We service plant in the field and build our own equipment. Our fitters lift and hold loads at and above shoulder height, and we need a powered upper-body exoskeleton, worn like a rucksack, that assists the shoulders and elbows of both arms.

1. Carry 42 N on each forearm, 300 mm from the elbow, with the arm stretched out. Lasting torque: 40 N m at each shoulder and 24 N m at each elbow. Speed: 150 degrees a second.
2. Powered range: shoulder from 10 degrees behind the body to 130 raised; elbow from 20 to 110 degrees. The wearer must also be able to raise the arm 70 degrees sideways, turn a raised arm 30 degrees inward or outward, and roll the forearm through 120 degrees.
3. Fit wearers with 285 to 315 mm from shoulder to elbow and upper arms 265 to 345 mm round. Allow 30 mm of adjustment in shoulder breadth and 65 mm in back length.
4. At most 900 mm wide over the drives with the arms hanging, and 12.5 kg with battery.
5. Run for two hours at an average of 90 W from 36 V. Battery changed without tools.
6. Wearer and attendant can each stop it at once. After a stop or power loss the wearer must not be held fast, and a loaded arm must sink no faster than 60 degrees a second. No finger traps at the powered joints.
7. Each powered joint reports its angle and torque, so that it can follow the wearer.
8. Used indoors, in the dry, over work clothes. No grease may reach them.
9. Ten a year. The maker is a precision machine shop with a sewing bench. It makes no moulds or press tools for such numbers, and its tumbler takes nothing longer than 300 mm.

---

**What the stretched arm asks for**

With the upper arm at its longest, 320 mm, the payload acts 0.62 m from the shoulder: 42 N × 0.62 m = 26 N m. The machine's own arm adds about 9 N m (0.93 kg at 0.47 m and 2.75 kg at 0.16 m, both estimates). That makes 35 of the 40 N m. The elbow needs 42 × 0.30 + 1.4 = 14 of its 24 N m. Structure is also checked at momentary peaks of 80 and 54 N m.

**Letting the drive follow the shoulder**

A shoulder drive fixed to the frame would lift the arm in one plane only. The drive must therefore move, and seen from above it needs a place (two values) and a heading (one). Two upright hinges set only two of these, so a drive held beside the shoulder could not also turn with the arm. I use three: protraction, fold and swing, with links of 85 and 130 mm between them. A fore-and-aft hinge at the frame lets the shoulder rise, and another behind the drive lets the arm go sideways. All five are passive.

A gas spring under the first link carries the arm's weight: 170 N at a lever of 61 mm gives 10 N m. The payload's share goes into the frame through an adjustable rest screw.

**A hinge that takes the whole drive torque**

Every hinge passes the drive's reaction across its axis. Two 12 mm needle bearings lie 18.7 mm apart in a 32 mm eye, so each sees 40 N m / 0.0187 m = 2.1 kN, and 4.3 kN at the peak. The needles run on a hollow pin, 15 mm outside and 11 inside, case-hardened and ground. At the peak each fork cheek pushes with 1.95 kN, 11 mm from the nearer bearing's middle. That is 22 N m on 235 mm³, or 92 MPa.

Links, knuckles and eyes are milled from 7075-T6. The front chain link is the most stressed, at an estimated 250 MPa at the peak. A 6 mm spring pin running between two horns on the eye ends each hinge's range, except downward at the frame, where the rest screw does.

**Choosing the ratio**

I want a flat motor on the joint axis, because width is limited. An 85 mm frameless motor gives 0.6 N m lasting and 3,000 rpm. At 70 per cent efficiency, a ratio of 50 would ask it for 40 / 50 / 0.7 = 1.14 N m, nearly twice what it has. A ratio of 160 would leave 112 degrees a second. At 100 it needs 0.57 N m and reaches 180 degrees a second. At full torque and 150 degrees a second the output is 105 W, so the motor works at its full 150 W.

The reducers are strain wave cup sets, size 20 at the shoulder (40 N m, peak 80) and size 17 at the elbow (24, peak 54). A 70 × 86 × 8 crossed roller ring carries each output. Two 4 mm pins at a radius of 47.5 mm lead the shoulder's torque into the upper arm, 842 N each at the peak. The drum is 116 mm across.

**Feeling the wearer**

A four-spoked plate with strain gauges lies between cup and output. It measures behind the gear, so gear friction doesn't hide the wearer's push, as it would if I relied on motor current. Magnetic encoders read the motor shaft and the output.

**End stops out of reach**

The stops lie in a closed groove in the output disc, whose rim leaves 0.5 mm. Each 12 × 5 mm polyurethane pad sits at a radius of 44 mm: 40 N m gives 907 N, or 15 MPa over the pad's full section, and the peak twice that. They stand 5 degrees outside the working range.

**An upper arm that grows by 40 mm**

A 34 × 8 mm tongue on the elbow's link slides in a groove in the shoulder's link, and two M5 screws clamp it. Where it leaves the groove at full length, a shoulder peak of 80 N m leaves 53 N m, or 35 MPa beside the slot.

**Holding an arm without locking it in**

Torque reaches the upper arm through a padded trough behind it. With its middle 121 mm below the axis, 40 N m makes 330 N, about 33 kPa on the pad.

A closed bearing ring round the forearm would have to be threaded over the hand. An open cuff with a grooved arc at each end, on ball rollers, goes on from the side and rolls through 140 degrees. It also floats 15 mm each way on a ball guide between two springs, together 1.1 N/mm. A payload acting along the forearm exceeds their 17 N and rests on the stops.

**The back**

The spine is a 40 × 20 × 2 mm box tube in 6061-T6. Both shoulders at lasting torque give 80 N m, and the arms' weight and payload, 165 N about 0.19 m ahead of it with the shoulders forward, some 31 more: 111 N m / 1,380 mm³ = 80 MPa. At the peak the load on the arms is higher too, and I estimate 166 MPa. The tube has no hole between the crossbar's bolts at the top and the hip row. The hip plate bolts into that row at four heights, 25 mm apart.

**Making ten a year**

- Housings and shafts are turned, links milled, and plates cut by laser.
- Covers and cuffs are sintered in PA12, which needs no mould and allows undercuts.
- Spine, back plate and tray exceed the tumbler's 300 mm, so a chamfer mill breaks their edges.
- Cloth, foam and webbing are cut flat; the harness is sewn.
- Motors, gear sets, bearings, buckles, gas springs, computer and battery are bought.

**Power, leads and stopping**

A 36 V, 5 Ah pack slides out sideways at the press of a button. Power and bus cables follow the outside of the chain and loop into the shoulder cap. The shoulder's driver board feeds the elbow's, under the arm covers.

Each hand piece has a stop button for the wearer, and the back box has one on either side for an attendant. Each opens two channels in series. I fit no brakes, since they would hold the wearer fast. Instead a relay lays a 1 ohm resistor across the drives' supply, and the motors damp the fall.

**Assembly and service**

Each drive is built from its output side, then closed with motor and cap. The elbow half slides into the upper arm. The chain is pinned from the frame outward, and the finished arm slides onto its last eye. Three screws hold a cap. The looms lie in notches in the back box's rim, so the lid comes off without unplugging anything.

**Check against the brief**

- Payload, torque and speed: payload and elbow met by calculation. The shoulder's 40 N m at 150 degrees a second isn't shown: its motor has only 5 per cent in hand at full torque and none at full power, both on an assumed efficiency of 70 per cent. The reducer's real efficiency must be worked in before release, and a stronger motor fitted if it is lower; lasting torque and heating under the closed cap are to be tested. With the payload, the shoulder has 5 N m to spare, so the wearer still carries part of a stretched arm.
- Powered ranges: met; shoulder −20 to 150, elbow 10 to 125 degrees, and only to 110 once its stop has moved in.
- Sideways, turning and forearm roll: the hinges allow 80 degrees sideways and 140 of roll. Turning a raised arm 30 degrees either way isn't shown: the hinge angles for it have to be worked out, and how well the chain follows is to be tested. The sideways hinge stands 106 mm outboard of the arm, which has to steady it.
- Fit: met; 280 to 320 mm long, 240 to 380 round, 36 in breadth, 75 in back length.
- Width: met, about 800 of the 900 mm allowed, in a relaxed stance.
- Mass: missed. The estimate is 14.4 kg, of which the two arms and their chains are 10.3. The 1.9 kg too much, and what a larger pack adds, must come off the milled parts first; how far their peak stresses allow it has to be worked out.
- Running time: met only with a new pack; 180 Wh / 90 W = 2 h, with no reserve for ageing. The pack must still give 180 Wh when aged to 80 per cent: 180 / 0.8 = 225 Wh, or 6.25 Ah, which adds weight. Tool-free change: met.
- Stop buttons: met. Release: no brake holds the wearer, but gears and damping resist a quick movement; the push this takes must be worked out from the reducers' back-driving torque and the damping, and is to be tested. Sinking speed: about 45 degrees a second, to be tested.
- Finger traps: missed at the elbow. The stops are enclosed, but the covers close to about 8 mm at the end of the working range. The elbow's stop must move in to 115 degrees, which still leaves the 110 asked for, and the covers be cut back until 25 mm stay open there for a finger; whether leads and boards keep their room has to be worked out.
- Angle and torque: met, by two encoders and a gauged plate in each drive.
- Grease: a lip seal closes each output, but the hinges' needle bearings have only their thrust washers, and the cuff's ball guide and rollers, next to the sleeve, have no seal in the model; to be tested. Any that let grease out need seals or a dry lubricant.
- Volume and tooling: met; no piece made for ten a year needs a mould or press tool, and those too long for the tumbler are chamfered.
- At the shoulder's peak with the elbow bent, the upper arm trough needs its strap's help.

The model that follows still has the narrow elbow gap, the 5 Ah pack and the full weight. Please let nobody wear a machine built from it before the elbow is changed, as it can crush a finger. Pack and weight hold up the release too, since both fall short of your brief.

design.py (build123d, millimetres) builds the pieces and their assembly, and ends with product, the parts list, where each made piece names the folder of its shop programs. Its other words: bodies: what moves as one, the first standing still; joins: how the copies of a body hold; joints: a tree, each at 0 in the pose drawn; stops: copies that meet at the end of a range; loops: pins that close a linkage; couples: gears, screws, belts and cables; springs: their two ends; cables: drawn only; order: each copy with the way it comes from, and how far; show: about six seconds of the product at work; stands: false if it is held, hung or bolted down; mounted: what a wall, door or bench holds; bends: pressed aside as the other moves; yearly: how many are made in a year; spec: the ratings, loads, sizes and flows of such a product; drives: what moves each axis; tools: tool points with their payload; tolerances: datums, sizes and fits that matter, by piece. Part 1 of 4:

FILE: design.py
"""Powered two-arm exoskeleton: four strain wave drives on passive shoulder chains, worn like a rucksack.

The wearer faces -y; the left arm is on +x. A drive's pieces share one frame: z outward along the axis from the
link's inner face, x along the upper arm. Pieces on an output have x along the output's arm.
"""

import math
from contextlib import contextmanager
from functools import cache

from build123d import *


# Skeleton
GIRDLE_X, CHAIN_Y, CHAIN_Z = 115, 173, 1575  # girdle hinge
GIRDLE_L, REAR_L, FRONT_L = 115, 85, 130
GIRDLE_KNEE, GIRDLE_BACK = 68, 30  # the girdle link is cranked rearward, so that the chain can fold behind the shoulder
KNUCKLE_OUT, KNUCKLE_DROP = 30, 60  # swing axis to abduction axis
EYE_BACK, EYE_OUT = 100, 24  # abduction axis, seen from the shoulder drive
UPPER_ARM, ARM_ADJUST = 280, 40
CORD_L, HAND_H, PLUG_L = 128, 44, 42
RANGES = {"elevation": (-10, 55), "protraction": (-35, 43), "fold": (30, 155), "swing": (-115, 90), "abduction": (-30, 80),
          "shoulder": (-25, 155), "elbow": (5, 130), "slide": (-15, 15), "roll": (-25, 115)}  # from stop to stop; the drives work 5 degrees inside theirs
POSE = {"left": {"elevation": 8, "protraction": 42.5, "fold": 39, "swing": 51.5, "abduction": 5, "shoulder": -2, "elbow": 13, "slide": 0, "roll": 0},
        "right": {"elevation": -9, "protraction": -13, "fold": 97, "swing": 26, "abduction": 14, "shoulder": -2, "elbow": 14, "slide": 0, "roll": 0}}

# Screw holes
CLEAR = {2.5: 2.9, 3: 3.4, 4: 4.5, 5: 5.5}
COUNTERBORE = {3: 6, 4: 7.5, 5: 10}
SINK = 2.24  # ISO 10642 head over thread
INSERT_L = 6
LEAD_IN = 0.3
PRESS = 0.01  # bearing seats: the middle of N6 and k5
DOWEL_GRIP = 0.02  # a hole that holds a pin is reamed so much under size

# Drive, outside
DRUM_D, DRUM_FOOT, DRUM_TOP, WALL = 116, 24, 74, 2
CROWN_D, CROWN_TOP, CROWN_RIB_W, FACETS = 56, 76, 18, 12
LOBE_AT, LOBE_R, LOOM_Z = (36, 58), 12, 53
LOBE_FOOT = 39  # clears the abduction hinge
RING_D, LINK_T = 104, 8
DISC_D, ARM_W, ARM_IN, ARM_OUT = RING_D, 30, -7, -1
STOP_RACE, RACE_FLOOR, RIM_GAP, STOP_SPOKE = (75, 101.4), 1, 0.5, 25  # the closed groove in which the stops lie, and half the angle of its dam
BUFFER, BUFFER_R, LUG = (12, 5, 5), 1.5, (12, 9)  # the stop pad and the lug behind it
BUFFER_X, LUG_FOOT = sum(STOP_RACE) / 4, ARM_IN + RACE_FLOOR + RIM_GAP
LUG_STEP = 0.3  # the seal's seat is bored so far into the link's stop lugs
INDEX_W, INDEX_T, INDEX_SPAN, INDEX_Z, INDEX_ANGLES = 12, 4, (2, 23), 18, {20: [217.5], 17: [37.5, 142.5]}

# Drive, inside
RATIO = 100
GEARS = {20: dict(ring=70, foot=28.5, circle=62, band=51, boss=32, pilot=16, seat=7, cup_circle=24, cup_screws=8),
         17: dict(ring=60, foot=29.5, circle=54, band=43.5, boss=27.2, pilot=10, seat=9.5, cup_circle=19, cup_screws=6)}  # cup sets, catalogue sizes
GEAR_TOP, GEAR_SCREWS, GEAR_GRIP, CUP_BOSS_T, CUP_THREAD = 36, 12, 11, 3, 5
ROLLER_BORE, ROLLER_D, ROLLER_Z, ROLLER_W = 70, 86, 6, 8  # crossed roller ring 7008
CLAMP_GAP = 0.2  # the screws of both its seats bear on the rings, not on each other
SEAL_BORE, SEAL_D, SEAL_Z, SEAL_W = 74, 82, 1, 4
OUTPUT_PILOT, OUTPUT_CIRCLE, RING_CIRCLE = 54, 62, 95
RING_PIN, RING_PIN_ANGLE, RING_PIN_Z = (4, 14), 105, 1
SPOKE_R, SPOKE_TOP = 22, 7
WEB_Z, HOUSING_TOP = 23.5, 27
FLANGE_D, FLANGE_FOOT, FLANGE_TOP, FLANGE_CIRCLE = 102, 39.5, 42.5, 96
STATOR_D, STATOR_BORE, STACK_Z, STACK_L, ROTOR_BORE = 85, 48, 48.5, 8, 38
STATOR_SEAT = STATOR_D + 0.1  # a glue line of 0.05, in toughened epoxy
STATOR_PIN, STATOR_PIN_ANGLES, KEYWAY = (2, 4), (-90, 90), (2.1, 1.5)
BELL_ROOF, MOTOR_LEAD_Z, MOTOR_LEAD_ANGLE = 61.5, 47, 12
SHAFT_D, SHAFT_FOOT, SHAFT_TOP = 10, 20.5, 66.5
MOTOR_BEARING = (10, 12.9, 19, 5)  # 6800: bore, inner ring, outside, width
FRONT_BEARING_Z, END_FLOAT = 41.5, 0.3  # the rear bearing floats in the bell
HUB_D, HUB_SEAT, HUB_CIRCLE, CROSS_PIN_Z = 14, 28.5, 22, 23.5
MAGNET_D, MAGNET_T, MAGNET_SEAT = 6, 2.5, 1.5
ENCODER_SPAN, ENCODER_W, ENCODER_T, ENCODER_HOLES = (-14, 46), 16, 1, [(-10, 0), (10, 0)]
ENCODER_IN, ENCODER_OUT = -11.8, 71  # seats of the output's and the motor's board
BRIDGE_Z, BRIDGE_X, BRIDGE_FOOT, BRIDGE_W = -15, 67.5, (9, 30), 20
BRIDGE_SCREWS, BRIDGE_DOWELS = ([(BRIDGE_X, -y), (BRIDGE_X, y)] for y in (4.5, 11))
COVER_X, COVER_Y, COVER_LUG = 66, 21, 9
COVER_HOLES = [(COVER_X, -COVER_Y), (COVER_X, COVER_Y)]
LEAD_HOLE, LEAD_BUSH, GAUGE_HOLE = (57.5, 0), (8, 9.5), 2.8  # the bush passes a JST SH plug of six poles
LOOM_D, LOOM_SQUEEZE, LOOM_PITCH, LOOM_SLOT = {"power": 6.3, "bus": 5, "sensors": 4.5}, 0.5, 5.8, (9.5, 21)
# Each cable's way from the shoulder cap's grommet to its driver: the y of its first corner, the corners between, and the z of the last one, over its socket
LOOM_WAYS = {"left": {"power": (37, (40, 8, 43), 56), "bus": (56, (45, 19, 57), (50, -5, 49), 51), "sensors": (55, (51, 15, 54), (58, -5, 43), 46)},
             "right": {"power": (38, (46, 13, 52), (64, 0, 43), 64), "bus": (41, (44, 33, 57), (55, 11, 46), 45), "sensors": (51, (52, 14, 43), 41)}}
LOOM_BEND = 3  # the radius at these corners, in diameters
AMPLIFIER, AMPLIFIER_X = (24, 14, 5), {"shoulder": 74, "elbow": 113}
AMPLIFIER_HOLES = [(x, y) for x in (-8, 8) for y in (-4.5, 4.5)]

# Upper arm
CHANNEL_W, CHANNEL_T, CHANNEL_END, GROOVE_START = 52, 13, 206, 120
TONGUE_W, TONGUE_END = 34, 158
CLAMP_HOLES = [(170, 0), (195, 0)]
CUFF_HOLES = [(84, 0), (110, 0)]
DRIVER_L, DRIVER_W, DRIVER_X, DRIVER_LIFT, BOARD_T = 66, 72, (105, 173), 3, 1.6
DRIVER_HOLES = [(x, y) for x in (-29, 29) for y in (-21.5, 21.5)]
DRIVER_SOCKETS = {"motor": (0, 29, 14), "power in": (-19, 30, 14), "power out": (19, 30, 14), "bus in": (9, -31.5, 7), "bus out": (23, -31.5, 7),
                  "motor encoder": (-26, -31.5, 6), "output encoder": (-15, -31.5, 6), "sensors": (-4, -31.5, 6)}  # x, y, height of the plug
GUARD_SPAN, GUARD_T, GUARD_PLAY = (71.5, 208.5), 1.2, 0.3
UPPER_COVER = [(44, 26, 13, 54), (82, 47, 6, 61), (160, 47, 6, 61)]  # x, half width, inner and outer face
LOWER_COVER = [(44, 19.5, 13, 53), (80, 44, 8.5, 58), (168, 44, 8.5, 58)]
ARM_AXIS, ARM_R, CUFF_T, PAD_T = -82, 45, 2.5, 4
TROUGH_R, TROUGH_ARC, TROUGH_SPAN = 60, (20, 128), (42, 200)  # the back of the cuff, which takes an arm of 380 round
TROUGH_RIBS, TROUGH_RIB_T, SADDLE_SPAN, SADDLE_HOLES = (76, 112, 149, 162), 3, (74.5, 163.5), [(155.5, -21.5), (155.5, 21.5)]
TROUGH_PADS = {"pad": ((62, 180), TROUGH_R - PAD_T, PAD_T, (22, 120)), "filler": ((70, 172), TROUGH_R - PAD_T - 8, 8, (74, 118))}
LAP_T, LAP_END = 1.2, -72  # the thin tongue under the strap's end, which a thick arm pushes open
BAND_SPAN, LATCH_X, LATCH_Z = (66, 130), 108, -32
LATCH_HEAD, LATCH_SPAN, LATCH_W, LATCH_HOLES = (20, 13), (-13, 28), 20, [(23, -4.5), (23, 4.5)]
LADDER_SPAN, LADDER_W, LADDER_T = (-60, 18), 13, 2.5
STRAP_SPAN, STRAP_ARC, LINER_ARC, WEBBING_T = (70, 122), (180, 290), (-110, 20), 1.5
STRAP_RETURN, STRAP_TURN_R, STRAP_BAR_Y = 230, 3, 35  # the strap's end, doubled back round a bar on the trough's edge
RIVETS = [(x, angle) for x in (74.5, 117.5) for angle in (242, 278)]

# Forearm
BAR_X, BAR_LEAN, BAR_L, BAR_W, BAR_TIP, BAR_T = 66, 6, 212, 22, 15, 8
BAR_HOLES = [(9, 0), (23, 0)]
SHROUD_RIB = (48, 0)
SHROUD_POST, SHROUD_WALL = (196, 0), 1.8
BAR_SLOT, BAR_SLOT_W, BAR_GAUGE_X, BAR_TAPER_X = (54, 84), 10, 75, 182
CUFF_SETTINGS = (0, -30, -60)  # the guide has three places on the bar: the cuff then ends 306, 276 or 246 from the elbow
ARM_LEAD_HOLE = (60.3, 0)
SHROUD = [(-14, 21.5, 48), (218, 11, 24)]  # along the bar: x, half width, height
CUFF_AXIS, CUFF_X, CUFF_R, RIB_H, SHELL_T = -88, 150, 57, 3, 2
FINGERS, FINGER_W, RIB_W, CUFF_ARC, CUFF_BACK = (171, 229, 288), 36, 24, (-52, 196), (-24, 165)
CUFF_SPAN = (FINGERS[0] - FINGER_W / 2, FINGERS[2] + FINGER_W / 2)
CUFF_STRAP_W, CUFF_STRAP_X = 20, {"Forearm": sum(FINGERS[:2]) / 2, "Wrist": sum(FINGERS[1:]) / 2}
WRIST_STRAP_STANDS = {"left": 12, "right": 75}  # degrees by which its undone end stands off the shell
SOCKET_L, PRONGS_L = 32, 14
TURN_H, LADDER_L, BUCKLE_T = 6.2, 11.5, 7.5  # a strap turns round the bar of its buckle so far inside
CORD_Z, CORD_D, HAND_W, ASSIST_AT, FINGER_AT, FINGER_R = 15, 3, 29, (-6, -17), (11, -13), 9
CORD_X, FERRULE, FERRULE_Z, STOP_WELL, STOP_WELL_Z = -2, (5, 6), -8, 18, -35

# The cuff's sprung slide, in the bar's frame
CARRIER_X, CARRIER_W, CARRIER_WAIST, CARRIER_FOOT, CARRIER_TOP = 165, 36, 18, -14.6, -1.2
RUNNER, RUNNER_SINK, RUNNER_H = (40, 20, 8), 0.6, 10  # miniature guide MGN9H
RUNNER_HOLES = [(x, y) for x in (-8, 8) for y in (-7.5, 7.5)]
RAIL, RAIL_HOLES, RAIL_SEAT = (69, 9, 6.5), [(x, 0) for x in (-30, -10, 10, 30)], 3  # cut to lie clear between the carrier's stops
CARRIER_FLOOR = RUNNER_SINK - RUNNER_H
ROD_D, ROD_L, ROD_Y, ROD_Z = 4, 123, 14.5, -5
ANCHOR_L, ANCHOR_HOLES = 31, [(BAR_T / 2, -12), (BAR_T / 2, 12)]
COIL_D, COIL_WIRE, COIL_TURNS, COIL_FREE, COIL_L = 6.5, 0.7, 22, 53, 36
SKIRT_L, SKIRT_HOLE = 118, (-12, 0)

# The cuff's roll: a grooved arc at each end of the shell, on two ball rollers
ARC_W, ARC_T, ARC_BOSS, ARC_R = 13, 6.5, 3, {"Upper": 60.5, "Lower": 46.5}
ARC_GROOVE, ARC_SCREWS, ARC_PLAY = 4.7, (-42, -14, 14, 42), 0.5  # a driver reaches these through the cuff's opening
ARC_LIP, ARC_SPOT, ARC_WASHER_T = 4, 0.5, 0.5
TRACK_ROLLER, ROLLER_ANGLES = (4, 5.6, 9, 4), (-20, 70)  # 684
YOKE_W, YOKE_T, YOKE_SCREW_Y = 11, 5, 8

# Shoulder chain
HINGE_BEARING, THRUST_WASHER, END_PLAY = (15, 21, 12), (15.2, 24, 1.5), 0.3  # HK1512
NEEDLE_SEAT = HINGE_BEARING[1] - 0.03  # R6, as drawn cups ask in light metal
PIN_D, PIN_BORE, PIN_HEAD, PIN_PLAY, PIN_GRIP, SHIM_T = 15, 11, (19, 2), 0.02, 0.03, 1
CLIP_GROOVE = (14.3, 1.1)  # DIN 471
EYE_R, EYE_H, HORN_R, HORN_ARC, EYE_FOOT_W = 15, 32, 21, 24, 36
FORK_R, FORK_H, FORK_GAP, FORK_DEPTH = 14, 48, 34, 24
THRUST_SINK = THRUST_WASHER[2] - (FORK_GAP - EYE_H - END_PLAY) / 2
DOWEL_D, DOWEL_L, DOWEL_R = 6, 45, 18.5
REST_DROP, REST_THREAD, REST_HEAD, REST_L, REST_LUG = 27, 6, (12, 9), 35, 9  # the girdle's rest screw
WEB_T, NECK_T, NECK_X, NECK_ASIDE = 14, 12, 45, 8
POST_T, POST_W, POST_BEVEL, KNUCKLE_THROAT = 11, 22, 8, 29
EYE_HOLES = [(x, y) for x in (-9, 9) for y in (-8.5, 8.5)]
SLIDE_SPAN, SLIDE_H, SLIDE_T, SLIDE_SCREWS, SLIDE_ROWS, WIDTH_ADJUST = (-96, -40), 44, 8, (-82, -68), (-13, 13), 18
GUIDE_HOLES, GUIDE_TOP = [(32, 0), (52, 0)], 46
LOOM_CLAMP_X, LOOM_CLAMP_T, LOOM_LANES = 56, 8, {"power": -6.5, "bus": 6.5}
SPRING_ARM, SPRING_FOOT, SPRING_Y = 62, (150, 1415), 154

# Back frame
SPINE_Y, TRAY_Y, PLATE_T, SHEET_T, FOAM_T, CLOTH_T = 120, 140, 1.5, 2, 8, 1
PADDING_T = FOAM_T + CLOTH_T
PLATE_Y = SPINE_Y - PLATE_T
PAD_Y = PLATE_Y - PADDING_T
SPRING_STAND = SPRING_Y - TRAY_Y - SHEET_T
SPINE_W, SPINE_WALL, SPINE_R, SPINE_SPAN = 40, 2, 3, (985, 1600)
EDGE_BREAK = 0.3  # on the cut edges of back plate, tray and spine
CRUSH_HOLE, CORE_L, CORE_PLAY = 9, 76, 0.1
CROSSBAR_L, CROSSBAR_T = 150, 9
CROSSBAR_BOLTS = [(x, CHAIN_Z + z) for x in (-10, 10) for z in (-14, 14)]
LOWER_STRAP_Z = 1197
TRAY_BOLTS = [(x, z) for z in (LOWER_STRAP_Z, 1502) for x in (-26, 26)]  # beside the spine, which has no hole where it is bent most
SHOULDER_ANCHORS = [(side * x, z) for side in (-1, 1) for x, z in ((64, 1474), (68, 1495))]
LOWER_ANCHORS = [(x, LOWER_STRAP_Z) for x in (-50, 50)]
GRIP_W, WASHER_T = 110, 1.2  # room for a hand under the hoop; the large washers on cloth
HIP_BOLTS, HIP_ROW = [(0, 1000), (0, 1050)], [(0, 1000 + 25 * k) for k in range(6)]  # back length: four settings
BELT_BOLTS = [(x, z) for x in (-28, 28) for z in (990, 1060)]
HIP_SPAN, HIP_HALF = (965, 1105), 60
HOOP_D, HOOP_X, HOOP_FOOT, HOOP_TOP, HOOP_R = 25, 98, 1495, 1658, 70
HOOP_BOLTS = [(x, z) for x in (-HOOP_X, HOOP_X) for z in (1508, 1535)]
BOX_W, BOX_H, BOX_D, BOX_R, BOX_Z = 210, 190, 50, 14, 1395
LID_T, LID_RIB, LID_HOLE_D, LID_HOLES = 1.5, 8, 3.8, [(x, y) for x in (-98, 98) for y in (-88, 88)]
BOX_HOLES = [(x, BOX_Z + z) for x in (-112, 112) for z in (-35, 70)]
MAIN_L, MAIN_W, MAIN_Z, STANDOFF_H = 140, 86, 1372, 10
MAIN_HOLES = [(x, y) for x in (-65, 65) for y in (-38, 38)]
MAIN_SOCKETS = {"power": (58, 24, 14), "bus": (36, 36, 7), "stop": (57, -12, 7), "switch": (0, -22, 7), "computer": (-14, 36, 7),
                "brake": (14, 33.5, 20), "damping": (24, 35, 14)}
BATTERY_LEAD_X, BATTERY_LEAD_Z = 48, 13
COMPUTER_AT = (-52, 1450)
COMPUTER_HOLES = [(x, y) for x in (-39, 19) for y in (-24.5, 24.5)]  # Raspberry Pi pattern 58 x 49
RESISTORS = {"Brake": (50, (55, 1471), [(-20, -10.5), (20, 10.5)]), "Damping": (27, (70, 1437), [(-9, -10), (9, 10)])}  # length, place, holes
RESISTOR_HOLES = [(at[0] + x, at[1] + y) for _, at, pair in RESISTORS.values() for x, y in pair]
DOCK_AT, DOCK_HOLES = (20, 1251), [(x, y) for x in (-29, 29) for y in (-60, 60)]  # it lies across, so that the unlatched pack stays on its rail
DOCK_SCREWS = [(DOCK_AT[0] + y, DOCK_AT[1] + x) for x, y in DOCK_HOLES]
ENTRY_X, ENTRY_W, PANEL_Z, STOP_BUTTON_Y, MAIN_SWITCH_Y = (36, 58), 16, 30, -62, -15

# Harness. A strap's rows: a point on its inner face, the way the next stretch faces, its width, its bend radius
SHOULDER_STRAP = [((72, PAD_Y - PADDING_T, 1515), (0, 1, 0), 58, 0), ((88, PAD_Y - PADDING_T, 1598), (0.2, 0.35, 1), 62, 45), ((116, 12, 1622), (0.3, -0.6, 0.8), 64, 65),
                  ((121, -36, 1582), (0.32, -1, 0.3), 62, 70), ((132, -54, 1520), (0.4, -1, 0.05), 56, 130), ((154, -52, 1430), (0.48, -1, -0.2), 45, 180),
                  ((158, -38, 1356), None, 40, 0)]
BELT = [((0, PAD_Y, 1030), (0, 1, 0), 200, 0), ((92, PAD_Y, 1030), (0.8, 0.6, 0), 200, 95), ((152, 20, 1036), (1, 0, 0), 176, 110),
        ((154, -82, 1042), (0.85, -0.5, 0.08), 156, 90), ((126, -142, 1050), (0.3, -1, 0.12), 138, 45), ((58, -164, 1060), None, 84, 0)]
# Sleeves, each in its link's frame: the corners of its crown, each with the hem's depth under the roll, and further points of the hem along the next edge
SLEEVES = {"Rear": [(-16, -6, 3, (23, 3), (25, 62)), (20, -6, 70), (24, -2, 3), (24, 11, 3), (20, 15, 76), (-16, 15, 66)],
           "Front": [(10.5, -15, 40, (52, 60), (58, 32)), (139, -15, 20), (146, -9, 4), (144, -3, 8), (131, 5, 26), (0, 5, 62), (-8, 1, 66), (-12, -8, 3), (-6, -15, 3),
                     (10, -15, 3)]}
SLEEVE_R, SLEEVE_LEAN, CREASE_R = {"Rear": 13, "Front": 23}, {"Rear": 0, "Front": 14}, 2
TAPE_W, TAPE_Z = 16, {"Rear": -FORK_H / 2, "Front": -EYE_H / 2}
SLEEVE_LIES = {"left": {"Rear": (27, -4, 57, -14, 0), "Front": (41, 2.5, 51.5, 6.5, -3)}, "right": {"Rear": (18, 2.5, 32.5, 0, 0), "Front": (41, 4, 53, 2, 0)}}
BOOT_CORNER = 6
BOOT = [((FORK_R, 16, 42), (1, 0, 0), 48, 0), ((FORK_R, 20, 28), (1, 0, 0.5), 56, 8), ((25, 26, 8), (1, 0, -0.1), 56, 12), ((24, 28, -2), None, 50, 0)]

BACK = Plane((0, 0, 0), x_dir=(-1, 0, 0), z_dir=(0, 1, 0))  # the frame seen from behind: y up, z rearward
BAR = Pos(BAR_X, 0, ARM_IN) * Rot(0, BAR_LEAN, 0)
FLANK = Plane((CARRIER_X, 0, 0), x_dir=(0, 0, 1), z_dir=(0, -1, 0))  # the bar seen from the front, at the middle of the slide
SHROUD_SLOPE = (SHROUD[1][2] - SHROUD[0][2]) / (SHROUD[1][0] - SHROUD[0][0])
SHROUD_ROOF = Plane((AMPLIFIER_X["elbow"], 0, SHROUD[0][2] + SHROUD_SLOPE * (AMPLIFIER_X["elbow"] - SHROUD[0][0])), x_dir=(1, 0, SHROUD_SLOPE), z_dir=(-SHROUD_SLOPE, 0, 1))
FLIP = Rot(180, 0, 0)
FOOT = (Align.CENTER, Align.CENTER, Align.MIN)


# ---------------------------------------------------------------- features

def polar(radius, angle):
    return radius * math.cos(math.radians(angle)), radius * math.sin(math.radians(angle))


def circle_of(diameter, count, start=0):
    return [polar(diameter / 2, start + 360 * k / count) for k in range(count)]


def shifted(points, x, y):
    return [(u + x, v + y) for u, v in points]


def outline(points, plane=Plane.XY, radius=0):
    """A polygon on a plane, with round corners if a radius is given."""
    with BuildSketch(plane) as sketch:
        with BuildLine():
            Polyline(*points, close=True)
        make_face()
        if radius:
            fillet(sketch.vertices(), radius)
    return sketch.sketch


def both_sides(half):
    return half + [(-x, y) for x, y in half[::-1]]


def turned(*profile):
    """Revolves a profile of (diameter, z) about Z."""
    revolve(outline([(d / 2, z) for d, z in profile], Plane.XZ), Axis.Z)


def boss(d, z0, z1, at=((0, 0),), plane=Plane.XY, mode=Mode.ADD):
    with Locations(*[plane.location * Pos(x, y, min(z0, z1)) for x, y in at]):
        Cylinder(d / 2, abs(z1 - z0), align=FOOT, mode=mode)


def holes(d, z0, z1, at=((0, 0),), plane=Plane.XY):
    boss(d, z0, z1, at, plane, Mode.SUBTRACT)


def countersinks(thread, z, at, plane=Plane.XY):
    """Seats for countersunk heads in a face at z that looks along -z."""
    with Locations(*[plane.location * Pos(x, y, z) for x, y in at]):
        Cone(SINK * thread / 2, thread / 2, (SINK - 1) * thread / 2, align=FOOT, mode=Mode.SUBTRACT)


def block(xs, ys, zs, radius=0, plane=Plane.XY, mode=Mode.ADD):
    """A rectangle, with round corners if a radius is given, extruded between two heights."""
    extrude(outline([(xs[0], ys[0]), (xs[1], ys[0]), (xs[1], ys[1]), (xs[0], ys[1])], plane.offset(zs[0]), radius), zs[1] - zs[0], dir=plane.z_dir, mode=mode)


def pocket(xs, ys, zs, radius=0, plane=Plane.XY):
    block(xs, ys, zs, radius, plane, Mode.SUBTRACT)


def about(width, middle=0):
    return middle - width / 2, middle + width / 2


def hollow_corners(sketch):
    """The vertices at which a sketch's outline turns inward."""
    face = sketch.faces()[0]
    edges = face.outer_wire().order_edges()
    turns = [((a % 1).cross(b % 0).Z, a @ 1) for a, b in zip(edges, [*edges[1:], edges[0]])]
    way = sum((e @ t).cross(e @ (t + 0.25)).Z for e in edges for t in (0, 0.25, 0.5, 0.75))
    return [face.vertices().sort_by_distance(at)[0] for turn, at in turns if turn * math.copysign(1, way) < -0.01]


def mirrored(shape, plane=Plane.XZ):
    with BuildPart() as part:
        add(shape)
        mirror(about=plane, mode=Mode.REPLACE)
    return part.part


def strap_stretches(rows, lift=0, width=None):
    """A strap as flats joined by round bends. Each flat: its facing and its two end lines; each bend: its axis, angle and radius."""
    points = [Vector(row[0]) for row in rows]
    runs = [(b - a).normalized() for a, b in zip(points, points[1:])]
    facings = [(Vector(row[1]) - run * run.dot(Vector(row[1]))).normalized() for row, run in zip(rows, runs)]

    def line(k, at, across):
        share = (at - points[k]).length / (points[k + 1] - points[k]).length
        half = (width or rows[k][2] + (rows[k + 1][2] - rows[k][2]) * share) / 2 / across.dot(facings[k].cross(runs[k]))
        return at - across * half + facings[k] * lift, at + across * half + facings[k] * lift

    lines, bends = [line(0, points[0], facings[0].cross(runs[0]))], []
    for k in range(1, len(runs)):
        across = facings[k - 1].cross(facings[k]).normalized()
        way = math.copysign(1, across.dot(facings[k].cross(runs[k])))
        across, angle, radius = across * way, facings[k - 1].get_angle(facings[k]), rows[k][3]
        setback = radius * math.tan(math.radians(angle / 2))
        for j, side in ((k - 1, -1), (k, 1)):
            lines.append(line(j, points[k] + runs[j] * (side * setback / runs[j].dot(across.cross(facings[j]))), across))
        centre = points[k] + across.cross(facings[k]) * setback - facings[k] * (way * radius)
        bends.append((Axis(centre, across), way * angle, radius + way * lift))
    lines.append(line(len(runs) - 1, points[-1], facings[-1].cross(runs[-1])))
    return [(facing, *lines[2 * k:2 * k + 2]) for k, facing in enumerate(facings)], bends


def strap(rows, thickness, corner=0, lift=0, width=None):
    """Adds a strap of cloth or foam that follows its rows."""
    flats, bends = strap_stretches(rows, lift, width)
    for k, (facing, start, end) in enumerate(flats):
        face = Face(Wire.make_polygon([*start, *end[::-1]]))
        tips = [*(start if k == 0 else ()), *(end if k == len(bends) else ())]
        if corner and tips:
            face = face.fillet_2d(corner, [face.vertices().sort_by_distance(tip)[0] for tip in tips])
        extrude(face, thickness, dir=facing)
        if k < len(bends):
            axis, angle, _ = bends[k]
            drift = [axis.direction * (b - a).dot(axis.direction) for a, b in zip(end, flats[k + 1][1])]
            cuts = [[p + d * (n / 6) for p, d in zip(end, drift)] for n in range(7)]
            loft([Face(Wire.make_polygon([a, b, b + facing * thickness, a + facing * thickness])).rotate(axis, angle * n / 6) for n, (a, b) in enumerate(cuts)])


def on_strap(rows, k, lift):
    """A plane on the middle of a strap's k-th flat, with x along the strap."""
    facing, start, end = strap_stretches(rows, lift)[0][k]
    return Plane((start[0] + start[1] + end[0] + end[1]) / 4, x_dir=end[0] + end[1] - start[0] - start[1], z_dir=facing)


def on_bend(rows, k, lift):
    """A plane on the middle of a strap's k-th bend, with x across the strap."""
    flats, bends = strap_stretches(rows, lift)
    (facing, _, end), (axis, angle, radius) = flats[k], bends[k]
    middle, out = (end[0] + end[1] + flats[k + 1][1][0] + flats[k + 1][1][1]) / 4, (facing + flats[k + 1][0]).normalized()
    return Plane(middle + out * (radius * (1 - math.cos(math.radians(angle / 2)))), x_dir=axis.direction, z_dir=out)


def strap_end(rows):
    """A plane on a strap's end, with x along the strap."""
    end = Vector(rows[-1][0])
    return Plane(end, x_dir=end - Vector(rows[-2][0]), z_dir=strap_stretches(rows)[0][-1][0])


def through_ladder(rows, back, follows=False):
    """Carries a strap on round a buckle's bar, and back over itself; if it follows its last bend, "back" counts from there."""
    end, width, radius = strap_end(rows), rows[-1][2], 2 * WEBBING_T
    over = end.origin + end.z_dir * TURN_H
    turn = [(end.origin, -end.x_dir, width, radius), (over, -end.z_dir, width, radius)]
    if follows:
        last, end = end, strap_end(rows[:-1])
        over = end.origin + (last.z_dir + end.z_dir) * (TURN_H / (1 + last.z_dir.dot(end.z_dir)))
        turn.append((over, -end.z_dir, width, radius))
    return [*rows[:-1], *turn, (over - end.x_dir * back, None, width, 0)]


def folded_aside(rows, turn, tail):
    """Carries a doubled strap on through a slanting fold, which turns it aside. tail: each further point, its facing and its radius, seen from the fold."""
    end, width, gap = strap_end(rows), rows[-1][2], TURN_H - 2 * WEBBING_T
    way = lambda angle: end.x_dir.rotate(Axis((0, 0, 0), end.z_dir), angle)
    on = Plane(end.origin - end.z_dir * gap + way(turn / 2) * (gap / math.tan(math.radians(abs(turn) / 2))), x_dir=way(turn), z_dir=-end.z_dir)
    fold = [(end.origin, way(turn / 2 - math.copysign(90, turn)), width, WEBBING_T), (on.origin, on.z_dir, width, WEBBING_T)]
    return [*rows[:-1], *fold, *((on.from_local_coords(at), facing and on.from_local_coords(facing) - on.origin, width, radius) for at, facing, radius in tail)]


def round_the_back(half):
    """The rows of a strap that is the same on both sides, from those that start in its middle."""
    flip = lambda v: (-v[0], v[1], v[2])
    return [(flip(half[k][0]), flip(half[k - 1][1]), *half[k][2:]) for k in range(len(half) - 1, 0, -1)] + half[1:]


# ---------------------------------------------------------------- drive

RING_SCREWS = circle_of(RING_CIRCLE, 6)
RING_PINS = [polar(RING_CIRCLE / 2, side * RING_PIN_ANGLE) for side in (-1, 1)]
OUTPUT_SCREWS = circle_of(OUTPUT_CIRCLE, 6, 30)
BELL_SCREWS, CAP_SCREWS = circle_of(FLANGE_CIRCLE, 3), circle_of(FLANGE_CIRCLE, 3, 60)
# Where the output arm stands at each stop, and on which of its sides the stop is
STOP_PLACES = {"shoulder": [(90 + end, way) for end, way in zip(RANGES["shoulder"], (-1, 1))],
               "elbow": [(180 - end, way) for end, way in zip(RANGES["elbow"], (1, -1))]}


def stop_face(angle, way):
    """The plane whose x runs along the dam's flank when the output stands at a stop."""
    return Plane.XY.rotated((0, 0, angle + way * STOP_SPOKE))


def radial(angle):
    return Plane.YZ.rotated((0, 0, angle))


def make_housing(size):
    """The bright ring: seats the output bearing from one side and the toothed ring from the other."""
    gear, seat = GEARS[size], ROLLER_Z + ROLLER_W
    foot, rim = LINK_T + CLAMP_GAP, gear["foot"] + 2.5
    with BuildPart() as part:
        turned((ROLLER_D + 1, foot), (RING_D - 1, foot), (RING_D, foot + 0.5), (RING_D, HOUSING_TOP - 0.5), (RING_D - 1, HOUSING_TOP),
               (gear["ring"] + 5, HOUSING_TOP), (gear["ring"] + 5, rim), (gear["ring"] + 1, rim), (gear["ring"], rim - 0.5), (gear["ring"], gear["foot"]),
               (gear["band"] + 4, gear["foot"]), (gear["band"] + 4, WEB_Z), (SEAL_D, WEB_Z), (SEAL_D, seat), (ROLLER_D + PIN_PLAY, seat),
               (ROLLER_D + PIN_PLAY, foot + 0.5))
        holes(3, WEB_Z, gear["foot"], circle_of(gear["circle"], GEAR_SCREWS))
        holes(3, LINK_T, LINK_T + 9, RING_SCREWS)
        holes(7, LINK_T + 3, HOUSING_TOP, [polar(RING_CIRCLE / 2, a) for a in range(-165, 180, 15) if a % 60 and abs(a) != RING_PIN_ANGLE])  # lightening
        holes(7, RING_PIN_Z + RING_PIN[1], HOUSING_TOP, RING_PINS)
        holes(RING_PIN[0], LINK_T, HOUSING_TOP, RING_PINS)
        for angle in INDEX_ANGLES[size]:
            for side in (-1, 1):
                holes(3, RING_D / 2 - 8, RING_D / 2, [(0, INDEX_Z)], radial(side * angle))
    return part.part


def make_motor_flange(size):
    gear, top = GEARS[size], FRONT_BEARING_Z + MOTOR_BEARING[3]
    seat, bolts = MOTOR_BEARING[2] - PRESS, circle_of(gear["circle"], GEAR_SCREWS)
    with BuildPart() as part:
        turned((gear["ring"] + 2 * LEAD_IN, GEAR_TOP - 1.5), (gear["ring"] + 4, GEAR_TOP - 1.5), (gear["ring"] + 4, FLANGE_FOOT), (FLANGE_D, FLANGE_FOOT),
               (FLANGE_D, FLANGE_TOP), (STATOR_SEAT - 0.04, FLANGE_TOP), (STATOR_SEAT - 0.04, FLANGE_TOP + 1), (seat + 5, FLANGE_TOP + 1), (seat + 5, top),
               (seat + 2 * LEAD_IN, top), (seat, top - LEAD_IN), (seat, FRONT_BEARING_Z), (seat - 2.5, FRONT_BEARING_Z), (seat - 2.5, FRONT_BEARING_Z - 1),
               (gear["band"] + 3, FRONT_BEARING_Z - 1), (gear["band"] + 3, GEAR_TOP), (gear["ring"], GEAR_TOP), (gear["ring"], GEAR_TOP - 1.5 + LEAD_IN))
        holes(CLEAR[3], GEAR_TOP, top, bolts)
        holes(COUNTERBORE[3], gear["foot"] + GEAR_GRIP, top, bolts)
        holes(3, FLANGE_FOOT, FLANGE_TOP, BELL_SCREWS + CAP_SCREWS)
    return part.part


def make_motor_bell():
    seat, shoulder, can = MOTOR_BEARING[2] + PRESS, STACK_Z + STACK_L, STATOR_D + 3
    with BuildPart() as part:
        turned((STATOR_SEAT + 2 * LEAD_IN, FLANGE_TOP), (FLANGE_D, FLANGE_TOP), (FLANGE_D, FLANGE_TOP + WALL), (can, FLANGE_TOP + WALL), (can, BELL_ROOF + WALL),
               (seat + 5, BELL_ROOF + WALL), (seat + 5, SHAFT_TOP + 1), (seat - 2.5, SHAFT_TOP + 1), (seat - 2.5, SHAFT_TOP + END_FLOAT), (seat, SHAFT_TOP + END_FLOAT),
               (seat, BELL_ROOF + LEAD_IN), (seat + 2 * LEAD_IN, BELL_ROOF), (STATOR_D - 2, BELL_ROOF), (STATOR_D - 2, shoulder), (STATOR_SEAT, shoulder),
               (STATOR_SEAT, FLANGE_TOP + LEAD_IN))
        for angle in STATOR_PIN_ANGLES:
            holes(STATOR_PIN[0], 0, can, [(0, STACK_Z + STACK_L / 2)], radial(angle))
        holes(CLEAR[3], FLANGE_TOP, FLANGE_TOP + WALL, BELL_SCREWS + CAP_SCREWS)
        holes(12, BELL_ROOF, BELL_ROOF + WALL, circle_of(64, 12, 15))
        for side in (-1, 1):  # open to the rim, so that the stator goes in with its plug on
            pocket((STATOR_D / 2 - 2, FLANGE_D), about(4.5), (FLANGE_TOP, MOTOR_LEAD_Z + 2.2), plane=Plane.XY.rotated((0, 0, side * MOTOR_LEAD_ANGLE)))
    return part.part


def make_rotor_shaft():
    front, top, slip, tight = FRONT_BEARING_Z + MOTOR_BEARING[3], STACK_Z + STACK_L, SHAFT_D - PIN_PLAY, SHAFT_D + PRESS
    with BuildPart() as part:
        turned((0, SHAFT_FOOT), (slip - 1, SHAFT_FOOT), (slip, SHAFT_FOOT + 0.5), (slip, FRONT_BEARING_Z - 0.5), (tight, FRONT_BEARING_Z), (tight, front),
               (12.5, front), (12.5, STACK_Z), (ROTOR_BORE - 1, STACK_Z), (ROTOR_BORE - 0.06, STACK_Z + 0.5), (ROTOR_BORE - 0.06, top), (ROTOR_BORE + 3, top),
               (ROTOR_BORE + 3, top + 1), (12.5, top + 1), (12.5, BELL_ROOF), (tight, BELL_ROOF), (tight, SHAFT_TOP - 0.5), (SHAFT_D - 1, SHAFT_TOP), (0, SHAFT_TOP))
        holes(MAGNET_D + 0.1, SHAFT_TOP - 1.5, SHAFT_TOP)
        holes(9, STACK_Z, top + 1, circle_of(25, 6))
        holes(3, -SHAFT_D, SHAFT_D, [(0, CROSS_PIN_Z)], Plane.XZ)
    return part.part


def make_generator_hub():
    with BuildPart() as part:
        turned((SHAFT_D, SHAFT_FOOT), (HUB_D, SHAFT_FOOT), (HUB_D, HUB_SEAT - 2), (28, HUB_SEAT - 2), (28, HUB_SEAT), (HUB_D - PIN_PLAY, HUB_SEAT),
               (HUB_D - PIN_PLAY, GEAR_TOP), (12.5, GEAR_TOP + 1), (12.5, FRONT_BEARING_Z), (SHAFT_D, FRONT_BEARING_Z))
        holes(CLEAR[3], HUB_SEAT - 2, HUB_SEAT, circle_of(HUB_CIRCLE, 3))
        holes(3, -HUB_D, HUB_D, [(0, CROSS_PIN_Z)], Plane.XZ)
    return part.part


def make_output_ring():
    foot, top, seat = SPOKE_TOP + CLAMP_GAP, ROLLER_Z + ROLLER_W, ROLLER_BORE - PIN_PLAY
    with BuildPart() as part:
        turned((OUTPUT_PILOT, foot), (seat - 1, foot), (seat, foot + 0.5), (seat, top), (SEAL_BORE, top), (SEAL_BORE, top + 2), (OUTPUT_PILOT, top + 2))
        holes(4, foot, top + 2, OUTPUT_SCREWS)
    return part.part


def make_sensing_plate(size):
    """Four gauged spokes lead the cup's torque to the rim, on which the lip seal runs"""
    gear = GEARS[size]
    hub = [(gear["boss"], SPOKE_TOP), (gear["boss"], gear["seat"])] if gear["seat"] > SPOKE_TOP else []
    pilot = gear["pilot"] - PIN_PLAY
    with BuildPart() as part:
        turned((0, ARM_OUT + 1.5), (OUTPUT_PILOT, ARM_OUT + 1.5), (OUTPUT_PILOT, ARM_OUT + LEAD_IN), (OUTPUT_PILOT + 2 * LEAD_IN, ARM_OUT), (SEAL_BORE - 1, ARM_OUT),
               (SEAL_BORE, ARM_OUT + 1.5), (SEAL_BORE, ROLLER_Z), (ROLLER_BORE - 0.04, ROLLER_Z), (ROLLER_BORE - 0.04, SPOKE_TOP), *hub, (pilot, gear["seat"]),
               (pilot, gear["seat"] + 1.5), (pilot - 1, gear["seat"] + 2), (0, gear["seat"] + 2))
        with BuildSketch():
            with PolarLocations(0, 4):
                SlotArc(CenterArc((0, 0), SPOKE_R, 64, 52, mode=Mode.PRIVATE), 9)
        extrude(amount=SPOKE_TOP, mode=Mode.SUBTRACT)
        holes(CLEAR[4], ARM_OUT, SPOKE_TOP, OUTPUT_SCREWS)
        holes(CUP_THREAD, 0, gear["seat"], circle_of(gear["cup_circle"], gear["cup_screws"]))
    return part.part


def make_index_block():
    """The bright block on the ring, against which the joint's zero is gauged."""
    with BuildPart() as part:
        block((RING_D / 2 - 2, RING_D / 2 + INDEX_T), about(INDEX_W), INDEX_SPAN, 1)
        holes(RING_D, *INDEX_SPAN)
        holes(CLEAR[3], 0, RING_D, [(0, INDEX_Z)], Plane.YZ)
    return part.part


def drum_outline(grow, lobes):
    """The cap's outline; a lobe on the shoulder's cap takes the loom in."""
    radius, far = DRUM_D / 2 + grow, math.hypot(*LOBE_AT)
    spread = math.degrees(math.acos((DRUM_D / 2 - LOBE_R) / far))
    with BuildSketch() as sketch:
        Circle(radius)
        for side in lobes:
            middle = Vector(LOBE_AT[0], side * LOBE_AT[1])
            ways = [Vector(polar(1, math.degrees(math.atan2(middle.Y, middle.X)) + turn)) for turn in (-spread, spread)]
            Polygon((0, 0), ways[0] * radius, *[middle + way * (LOBE_R + grow) for way in ways], ways[1] * radius, align=None)
            with Locations(middle):
                Circle(LOBE_R + grow)
    return sketch.sketch


@cache
def make_cap(lobed):
    lobes, roof = [1] if lobed else [], DRUM_TOP - WALL
    with BuildPart() as part:
        extrude(Pos(0, 0, DRUM_FOOT) * drum_outline(0, lobes), DRUM_TOP - DRUM_FOOT)
        chamfer(part.edges().group_by(Axis.Z)[-1], 1.5)
        turned((0, DRUM_TOP), (CROWN_D + 6, DRUM_TOP), (CROWN_D, CROWN_TOP), (0, CROWN_TOP))
        if lobed:  # a rib runs from the crown toward the arm
            extrude(outline(both_sides([(CROWN_RIB_W / 2 + 2, DRUM_TOP), (CROWN_RIB_W / 2, CROWN_TOP)]), Plane.YZ), DRUM_D / 2 - 3, dir=(1, 0, 0))
        extrude(Pos(0, 0, LOBE_FOOT + WALL) * drum_outline(-WALL, lobes), roof - LOBE_FOOT - WALL, mode=Mode.SUBTRACT)
        holes(DRUM_D - 4.4, HOUSING_TOP, LOBE_FOOT + WALL)
        holes(RING_D + 0.5, DRUM_FOOT, HOUSING_TOP)
        for k in range(FACETS):  # the creases between the rim's facets
            facet = Plane.XY.rotated((0, 0, 360 * (k + 0.5) / FACETS))
            if not lobed or k > 3:
                for span in ((DRUM_FOOT, DRUM_FOOT + 12), (DRUM_TOP - 12, DRUM_TOP)):
                    pocket((DRUM_D / 2 - 0.7, DRUM_D), about(1.4), span, plane=facet)
            pocket((DRUM_D / 2 - 9, DRUM_D / 2 - 3), about(1.4), (DRUM_TOP - 0.6, DRUM_TOP), plane=facet)
        boss(7, FLANGE_TOP + WALL, roof, CAP_SCREWS)
        boss(10, BELL_ROOF + 3, roof, CAP_SCREWS)
        holes(CLEAR[3], FLANGE_TOP, DRUM_TOP, CAP_SCREWS)
        holes(6.4, FLANGE_FOOT + 30, DRUM_TOP, CAP_SCREWS)
        boss(7, ENCODER_OUT, roof, [*ENCODER_HOLES, (42, 0)])
        holes(3, ENCODER_OUT, CROWN_TOP - 1.2, ENCODER_HOLES)
        pocket((48, DRUM_D), about(44 if lobed else 36), (31, 52))  # cable way to the arm cover
        if lobed:
            pocket((DRUM_D / 2 + 1, DRUM_D), about(DRUM_D), (DRUM_FOOT, LOBE_FOOT), plane=Plane((0, 0, 0), x_dir=LOBE_AT, z_dir=(0, 0, 1)))
            pocket(about(LOOM_SLOT[0], LOBE_AT[0]), about(LOOM_SLOT[1], LOOM_Z), (-80, -LOBE_AT[1]), 4, Plane.XZ)
    return part.part


def make_encoder_bridge():
    """Holds the encoder board over the magnet in the output arm; two dowels centre it."""
    foot = about(BRIDGE_FOOT[0], BRIDGE_X)
    with BuildPart() as part:
        half = [(-18, BRIDGE_W / 2), (foot[0] - 12, BRIDGE_W / 2), (foot[0] - 1, BRIDGE_FOOT[1] / 2), (foot[1], BRIDGE_FOOT[1] / 2)]
        extrude(outline(half + [(x, -y) for x, y in half[::-1]], radius=3.5), -BRIDGE_Z, dir=(0, 0, -1))
        pocket((-30, foot[0]), about(40), (ARM_IN - 1, 0))
        pocket((ENCODER_SPAN[0] - 0.5, foot[0] - 3), about(ENCODER_W + 1), (ENCODER_IN, 0), 3.5)
        holes(2, BRIDGE_Z, ENCODER_IN, ENCODER_HOLES)
        holes(3 - DOWEL_GRIP, BRIDGE_Z, 0, BRIDGE_DOWELS)
        holes(CLEAR[3], BRIDGE_Z, 0, BRIDGE_SCREWS)
        holes(COUNTERBORE[3], BRIDGE_Z, ARM_IN, BRIDGE_SCREWS)
    return part.part


def make_encoder_board():
    with BuildPart() as part:
        block(ENCODER_SPAN, about(ENCODER_W), (0, ENCODER_T), 3)
        holes(2.2, 0, ENCODER_T, ENCODER_HOLES)
    return part.part


def make_driver_board():
    with BuildPart() as part:
        block(about(DRIVER_L), about(DRIVER_W), (0, BOARD_T), 3)
        holes(2.7, 0, BOARD_T, DRIVER_HOLES)
    return part.part

# ---------------------------------------------------------------- upper arm

def link_plate(width, end, joint):
    """The ring that clamps the output bearing and holds the seal, with a tongue along the arm and a lug for each stop."""
    with BuildSketch() as plan:
        Circle(RING_D / 2)
        with Locations((end / 2, 0)):
            RectangleRounded(end, width, 6)
        if width < CHANNEL_W:  # ears for the cover's screws
            with Locations((COVER_X, 0)):
                RectangleRounded(COVER_LUG, 2 * COVER_Y + COVER_LUG, 3)
        fillet(hollow_corners(plan.sketch_local), 3.2)
    extrude(plan.sketch, LINK_T)
    for angle, way in STOP_PLACES[joint]:
        with BuildSketch(stop_face(angle, way)) as lug:
            Circle(BUFFER_X + LUG[0] / 2)
            Circle(BUFFER_X - LUG[0] / 2, mode=Mode.SUBTRACT)
            with Locations((BUFFER_X, way * (BUFFER[1] + LUG[1] / 2))):
                Rectangle(BUFFER_X, LUG[1], mode=Mode.INTERSECT)
            fillet(lug.vertices(), 0.5)
        extrude(lug.sketch, LUG_FOOT, dir=(0, 0, 1))
    holes(SEAL_D, -LUG_STEP, LINK_T)
    holes(RING_PIN[0], 0, LINK_T, RING_PINS)
    holes(ROLLER_D + 0.04, ROLLER_Z, LINK_T)
    holes(CLEAR[3], 0, LINK_T, RING_SCREWS)
    holes(COUNTERBORE[3], 0, 4, RING_SCREWS)


def link_holes(top):
    holes(CLEAR[3], 0, top, COVER_HOLES)
    holes(3, 0, top, BRIDGE_SCREWS + BRIDGE_DOWELS)
    holes(LEAD_BUSH[1], 0, top, [LEAD_HOLE])


@cache
def make_shoulder_link():
    with BuildPart() as part:
        link_plate(CHANNEL_W, CHANNEL_END, "shoulder")
        block((62.5, CHANNEL_END), about(CHANNEL_W), (LINK_T, CHANNEL_T), 6)
        pocket((GROOVE_START, CHANNEL_END + 10), about(TONGUE_W + 0.1), (0, LINK_T), 5.5)
        for side in (-1, 1):
            pocket((80, 117), about(17, side * 14.5), (0, CHANNEL_T - 3), 3.5)  # lightening
        holes(5, 0, CHANNEL_T, CLAMP_HOLES + CUFF_HOLES)
        holes(4, 0, CHANNEL_T, SADDLE_HOLES)
        holes(2.5, CHANNEL_T - 7, CHANNEL_T, [p for x in DRIVER_X for p in shifted(DRIVER_HOLES, x, 0)])
        link_holes(CHANNEL_T)
    return part.part


@cache
def make_elbow_link():
    first, last = UPPER_ARM - CLAMP_HOLES[1][0], UPPER_ARM - CLAMP_HOLES[0][0] + ARM_ADJUST
    with BuildPart() as part:
        link_plate(TONGUE_W, TONGUE_END, "elbow")
        with BuildSketch():
            with Locations(((first + last) / 2, 0)):
                SlotCenterToCenter(last - first, CLEAR[5])
        extrude(amount=LINK_T, mode=Mode.SUBTRACT)
        link_holes(LINK_T)
    return part.part


def make_board_guard():
    """An insulating tray under both driver boards, which closes the covers' floor beside the link"""
    floor, wide, screws = LINK_T + GUARD_PLAY, DRIVER_W + 0.4, [p for x in DRIVER_X for p in shifted(DRIVER_HOLES, x, 0)]
    with BuildPart() as part:
        block(GUARD_SPAN, about(wide), (floor, floor + GUARD_T))
        block(GUARD_SPAN, about(CHANNEL_W + 2 * (GUARD_PLAY + GUARD_T)), (floor, CHANNEL_T + GUARD_T))
        block((GUARD_SPAN[0], GUARD_SPAN[0] + GUARD_T), about(wide), (floor, CHANNEL_T + DRIVER_LIFT - GUARD_PLAY))
        block((GUARD_SPAN[1] - GUARD_T, GUARD_SPAN[1]), about(wide), (floor, 26))
        boss(6, CHANNEL_T, CHANNEL_T + DRIVER_LIFT, screws)
        pocket((0, GUARD_SPAN[1] - GUARD_T), about(CHANNEL_W + 2 * GUARD_PLAY), (0, CHANNEL_T))
        for x in DRIVER_X:
            pocket(about(60, x), about(34), (0, 20), 3)  # for the thermal pads
        holes(CLEAR[2.5], 0, 20, screws)
    return part.part


def cover_section(x, half, inner, outer, crown, wall=0):
    """A cover's section: round at the outer edges, nearly square at the inner ones."""
    with BuildSketch(Plane.YZ.offset(x)) as sketch:
        with Locations((0, (inner + outer) / 2)):
            Rectangle(2 * (half - wall), outer - inner - 2 * wall)
        fillet(sketch.vertices().group_by(Axis.Y)[-1], crown - wall)
        fillet(sketch.vertices().group_by(Axis.Y)[0], 3 - wall)
    return sketch.sketch


def make_arm_cover(rows, seat, lobes):
    """One of the two telescoping covers; seat is the link's outer face."""
    with BuildPart() as part:
        loft([cover_section(*row, 13) for row in rows], ruled=True)
        loft([cover_section(*row, 13, WALL) for row in rows], ruled=True, mode=Mode.SUBTRACT)
        pocket((0, UPPER_ARM), about(CHANNEL_W + 1), (0, 18))
        pocket((71, UPPER_ARM), about(DRIVER_W + 1), (0, 18))  # both lift off together over the driver boards
        extrude(drum_outline(0.5, lobes), DRUM_TOP, mode=Mode.SUBTRACT)
        (x0, half0, *_), (x1, half1, *_) = rows[:2]
        xs, ys = about(COVER_LUG - 1, COVER_X), about(COVER_LUG, COVER_Y)
        lug = [(x, half0 + (half1 - half0) * (x - x0) / (x1 - x0) - 1) for x in xs] + [(x, ys[0]) for x in xs[::-1]]
        for side in (-1, 1):  # the lugs come down on either side of the plugged leads
            extrude(outline([(x, side * y) for x, y in lug], Plane.XY.offset(15)), 7, dir=(0, 0, 1))
            block(xs, about(COVER_LUG, side * COVER_Y), (seat, 16))
        holes(4, seat, seat + INSERT_L + 1.5, COVER_HOLES)
    return part.part


def round_arm(profile, arc, axis, mode=Mode.ADD, aside=0):
    """Revolves a profile of (x, radius) round the wearer's arm; angles run from the outer side toward the back."""
    plane = Plane((0, aside, axis), x_dir=(1, 0, 0), z_dir=(0, -math.cos(math.radians(arc[0])), math.sin(math.radians(arc[0]))))
    revolve(outline(profile, plane), Axis(plane.origin, (-1, 0, 0)), arc[1] - arc[0], mode=mode)


def band(span, radius, thickness, arc, centre=(0, ARM_AXIS), mode=Mode.ADD):
    round_arm([(span[0], radius), (span[1], radius), (span[1], radius + thickness), (span[0], radius + thickness)], arc, centre[1], mode, centre[0])


def off_arm(radius, angle, centre=(0, ARM_AXIS)):
    """The y and z of a point round the arm."""
    z, y = polar(radius, angle)
    return centre[0] + y, centre[1] + z


def on_arm(x, angle, radius, axis=ARM_AXIS):
    """A place on a cuff, with z pointing away from the arm."""
    return Pos(x, 0, axis) * Rot(-angle, 0, 0) * Pos(0, 0, radius)


STRAP_R = ARM_R + CUFF_T
LATCH_R = STRAP_R + WEBBING_T
RETURN_R = LATCH_R + 0.2
LATCH = Plane((LATCH_X, -LATCH_R, LATCH_Z), x_dir=(0, 0, 1), z_dir=(0, -1, 0))
LADDER_RIVET = (LATCH_X, 270)
TROUGH = off_arm(ARM_R - TROUGH_R, TROUGH_ARC[0])
STRAP_BAR = (STRAP_BAR_Y, ARM_AXIS - LATCH_R - STRAP_TURN_R)
STRAP_REACH = math.dist(STRAP_BAR, (0, ARM_AXIS))
STRAP_LANDS = STRAP_ARC[0] + math.degrees(math.acos((RETURN_R - STRAP_TURN_R) / STRAP_REACH) - math.asin(STRAP_BAR_Y / STRAP_REACH))


@cache
def make_upper_cuff():
    """The drive lifts the arm by the long trough behind it, whose ribs stand on a saddle as wide as the link."""
    half, first, last = CHANNEL_W / 2, *TROUGH_ARC
    with BuildPart() as part:
        band(TROUGH_SPAN, TROUGH_R, CUFF_T, TROUGH_ARC, TROUGH)
        block(TROUGH_SPAN, about(104), (0, 80), 24, Plane(Pos(0, TROUGH[0]) * on_arm(0, (first + last) / 2, 0, TROUGH[1])), Mode.INTERSECT)
        for x in TROUGH_RIBS:
            with BuildSketch(Plane.YZ.offset(x)):
                with BuildLine():
                    back = ThreePointArc(*[off_arm(TROUGH_R + depth, angle, TROUGH) for depth, angle in ((4, last), (9, 94), (15, 60))])
                    Polyline(back @ 1, (half, 0), (0, 0), TROUGH, back @ 0)
                make_face()
                with Locations(TROUGH):
                    Circle(TROUGH_R + 1, mode=Mode.SUBTRACT)
            extrude(amount=TROUGH_RIB_T / 2, both=True)
        band(BAND_SPAN, ARM_R, LAP_T, (LAP_END, first))
        with BuildPart():
            extrude(outline([(100, -30), (148, -30), (146, -40), (128, -66), (100, -66)], Plane.XZ), 50, dir=(0, -1, 0))
            boss(2 * (ARM_R + LAP_T), 0, UPPER_ARM, [(0, ARM_AXIS)], Plane.YZ, Mode.INTERSECT)
        with BuildPart():
            block(SADDLE_SPAN, about(32), (-42, 0), 1)  # foot on the link
            block(LATCH_SPAN, about(LATCH_W), (-8, 0), 3, LATCH)  # seat of the buckle
            block((0, LATCH_SPAN[1]), about(LATCH_W), (10 - LATCH_R, 0), 3, LATCH)
            holes(2 * TROUGH_R, 0, UPPER_ARM, [TROUGH], Plane.YZ)
        block(SADDLE_SPAN, (0, half), (-4, 0))
        block((TROUGH_RIBS[-2] - TROUGH_RIB_T / 2, SADDLE_SPAN[1]), about(CHANNEL_W), (-6, 0))
        for x in TROUGH_RIBS[-2:]:
            extrude(outline([(0, 0), (-half, 0), (-half, -6), (-15, -32), (0, -32)], Plane.YZ.offset(x)), TROUGH_RIB_T / 2, both=True)
        with BuildSketch(Plane.YZ.offset(BAND_SPAN[0])):  # the strap's bar on its two posts
            with Locations((STRAP_BAR[0] - 3, STRAP_BAR[1])):
                SlotCenterToCenter(6, 2 * STRAP_TURN_R - 0.1)
            with Locations(Pos(*STRAP_BAR) * Rot(0, 0, STRAP_ARC[0] - STRAP_LANDS)):
                Rectangle(30, 2 * STRAP_TURN_R - 0.05, mode=Mode.INTERSECT)
        extrude(amount=BAND_SPAN[1] - BAND_SPAN[0])
        for span in ((BAND_SPAN[0] - 1, STRAP_SPAN[0] - 0.5), (STRAP_SPAN[1] + 0.5, BAND_SPAN[1] + 1)):
            post = [off_arm(TROUGH_R + r, last + angle, TROUGH) for r, angle in ((0.5, -8), (4, -8), (4, 2), (-6, 20), (-15, 17))]
            extrude(outline(post, Plane.YZ.offset(span[0]), 1), span[1] - span[0], dir=(1, 0, 0))
        for x in (LATCH_X - 20, LATCH_X + 20):
            block(about(13, x), (-42, -10), (-22, -8), 3)
            pocket(about(9, x), (-40, -17), (-20, -8), 1)
        for side in (-1, 1):  # horns on which the arm covers bear
            tip, foot = UPPER_COVER[1][1] - 1, UPPER_COVER[1][2] - 0.3
            horn = [(14, -5), (tip, -5), (tip, foot), (DRIVER_W / 2, foot), (DRIVER_W / 2, LINK_T), (half + 1, LINK_T), (half + 1, 0), (14, 0)]
            extrude(outline([(side * y, z) for y, z in horn], Plane.YZ.offset(LATCH_X)), 9, both=True)
            pocket(about(14, LATCH_X), (side * (half + 3), side * (tip - 2)), (-3, LINK_T), 1)
        pocket(about(LATCH_W - 5, LATCH_X), (-38, -17), (-29, 0), 1)
        for xs in ((92, 102), (118, 147.5), (150.5, 160.5)):
            pocket(xs, about(27), (-33, 0), 2)
        holes(2 * ARM_R, 0, UPPER_ARM, [(0, ARM_AXIS)], Plane.YZ)
        for thread, at in ((5, CUFF_HOLES), (4, SADDLE_HOLES)):
            holes(CLEAR[thread], -6, 0, at)
            holes(thread + 5.6, -60, -6, at)
        holes(4, -INSERT_L - 1.5, 0, LATCH_HOLES, LATCH)
    return part.part


def make_cuff_pad(span, radius, thickness, arc):
    with BuildPart() as part:
        band(span, radius, thickness, about(arc[1] - arc[0]), (0, 0))
    return part.part


@cache
def make_upper_strap():
    """Runs from the latch plate round the bar and back onto itself with hook-and-loop tape: with the ratchet, for arms of 240 to 380 round."""
    leaves = STRAP_ARC[0]
    with BuildPart() as part:
        band(STRAP_SPAN, STRAP_R, WEBBING_T, STRAP_ARC)
        block(STRAP_SPAN, (0, STRAP_BAR_Y), (ARM_AXIS - LATCH_R, ARM_AXIS - STRAP_R))
        band(STRAP_SPAN, STRAP_TURN_R, WEBBING_T, (leaves - 180, STRAP_LANDS), STRAP_BAR)
        ends = [[off_arm(radius + t, STRAP_LANDS, centre) for t in (0, WEBBING_T)] for radius, centre in ((STRAP_TURN_R, STRAP_BAR), (RETURN_R, (0, ARM_AXIS)))]
        extrude(outline(ends[0] + ends[1][::-1], Plane.YZ.offset(STRAP_SPAN[0])), STRAP_SPAN[1] - STRAP_SPAN[0], dir=(1, 0, 0))
        band(STRAP_SPAN, RETURN_R, WEBBING_T, (STRAP_LANDS, STRAP_RETURN))
        for x, angle in [*RIVETS, LADDER_RIVET]:
            holes(3.2, -1, 5, plane=Plane(on_arm(x, angle, STRAP_R)))
    return part.part


@cache
def make_cuff_latch():
    """The plate on the strap's end, to which the ratchet's toothed tongue is riveted."""
    with BuildPart() as part:
        band((STRAP_SPAN[0] - 1, STRAP_SPAN[1] + 1), LATCH_R, WALL, (233, 292))
        for x, angle in [*RIVETS, LADDER_RIVET]:
            holes(3.2, -1, 6, plane=Plane(on_arm(x, angle, STRAP_R)))
    return part.part
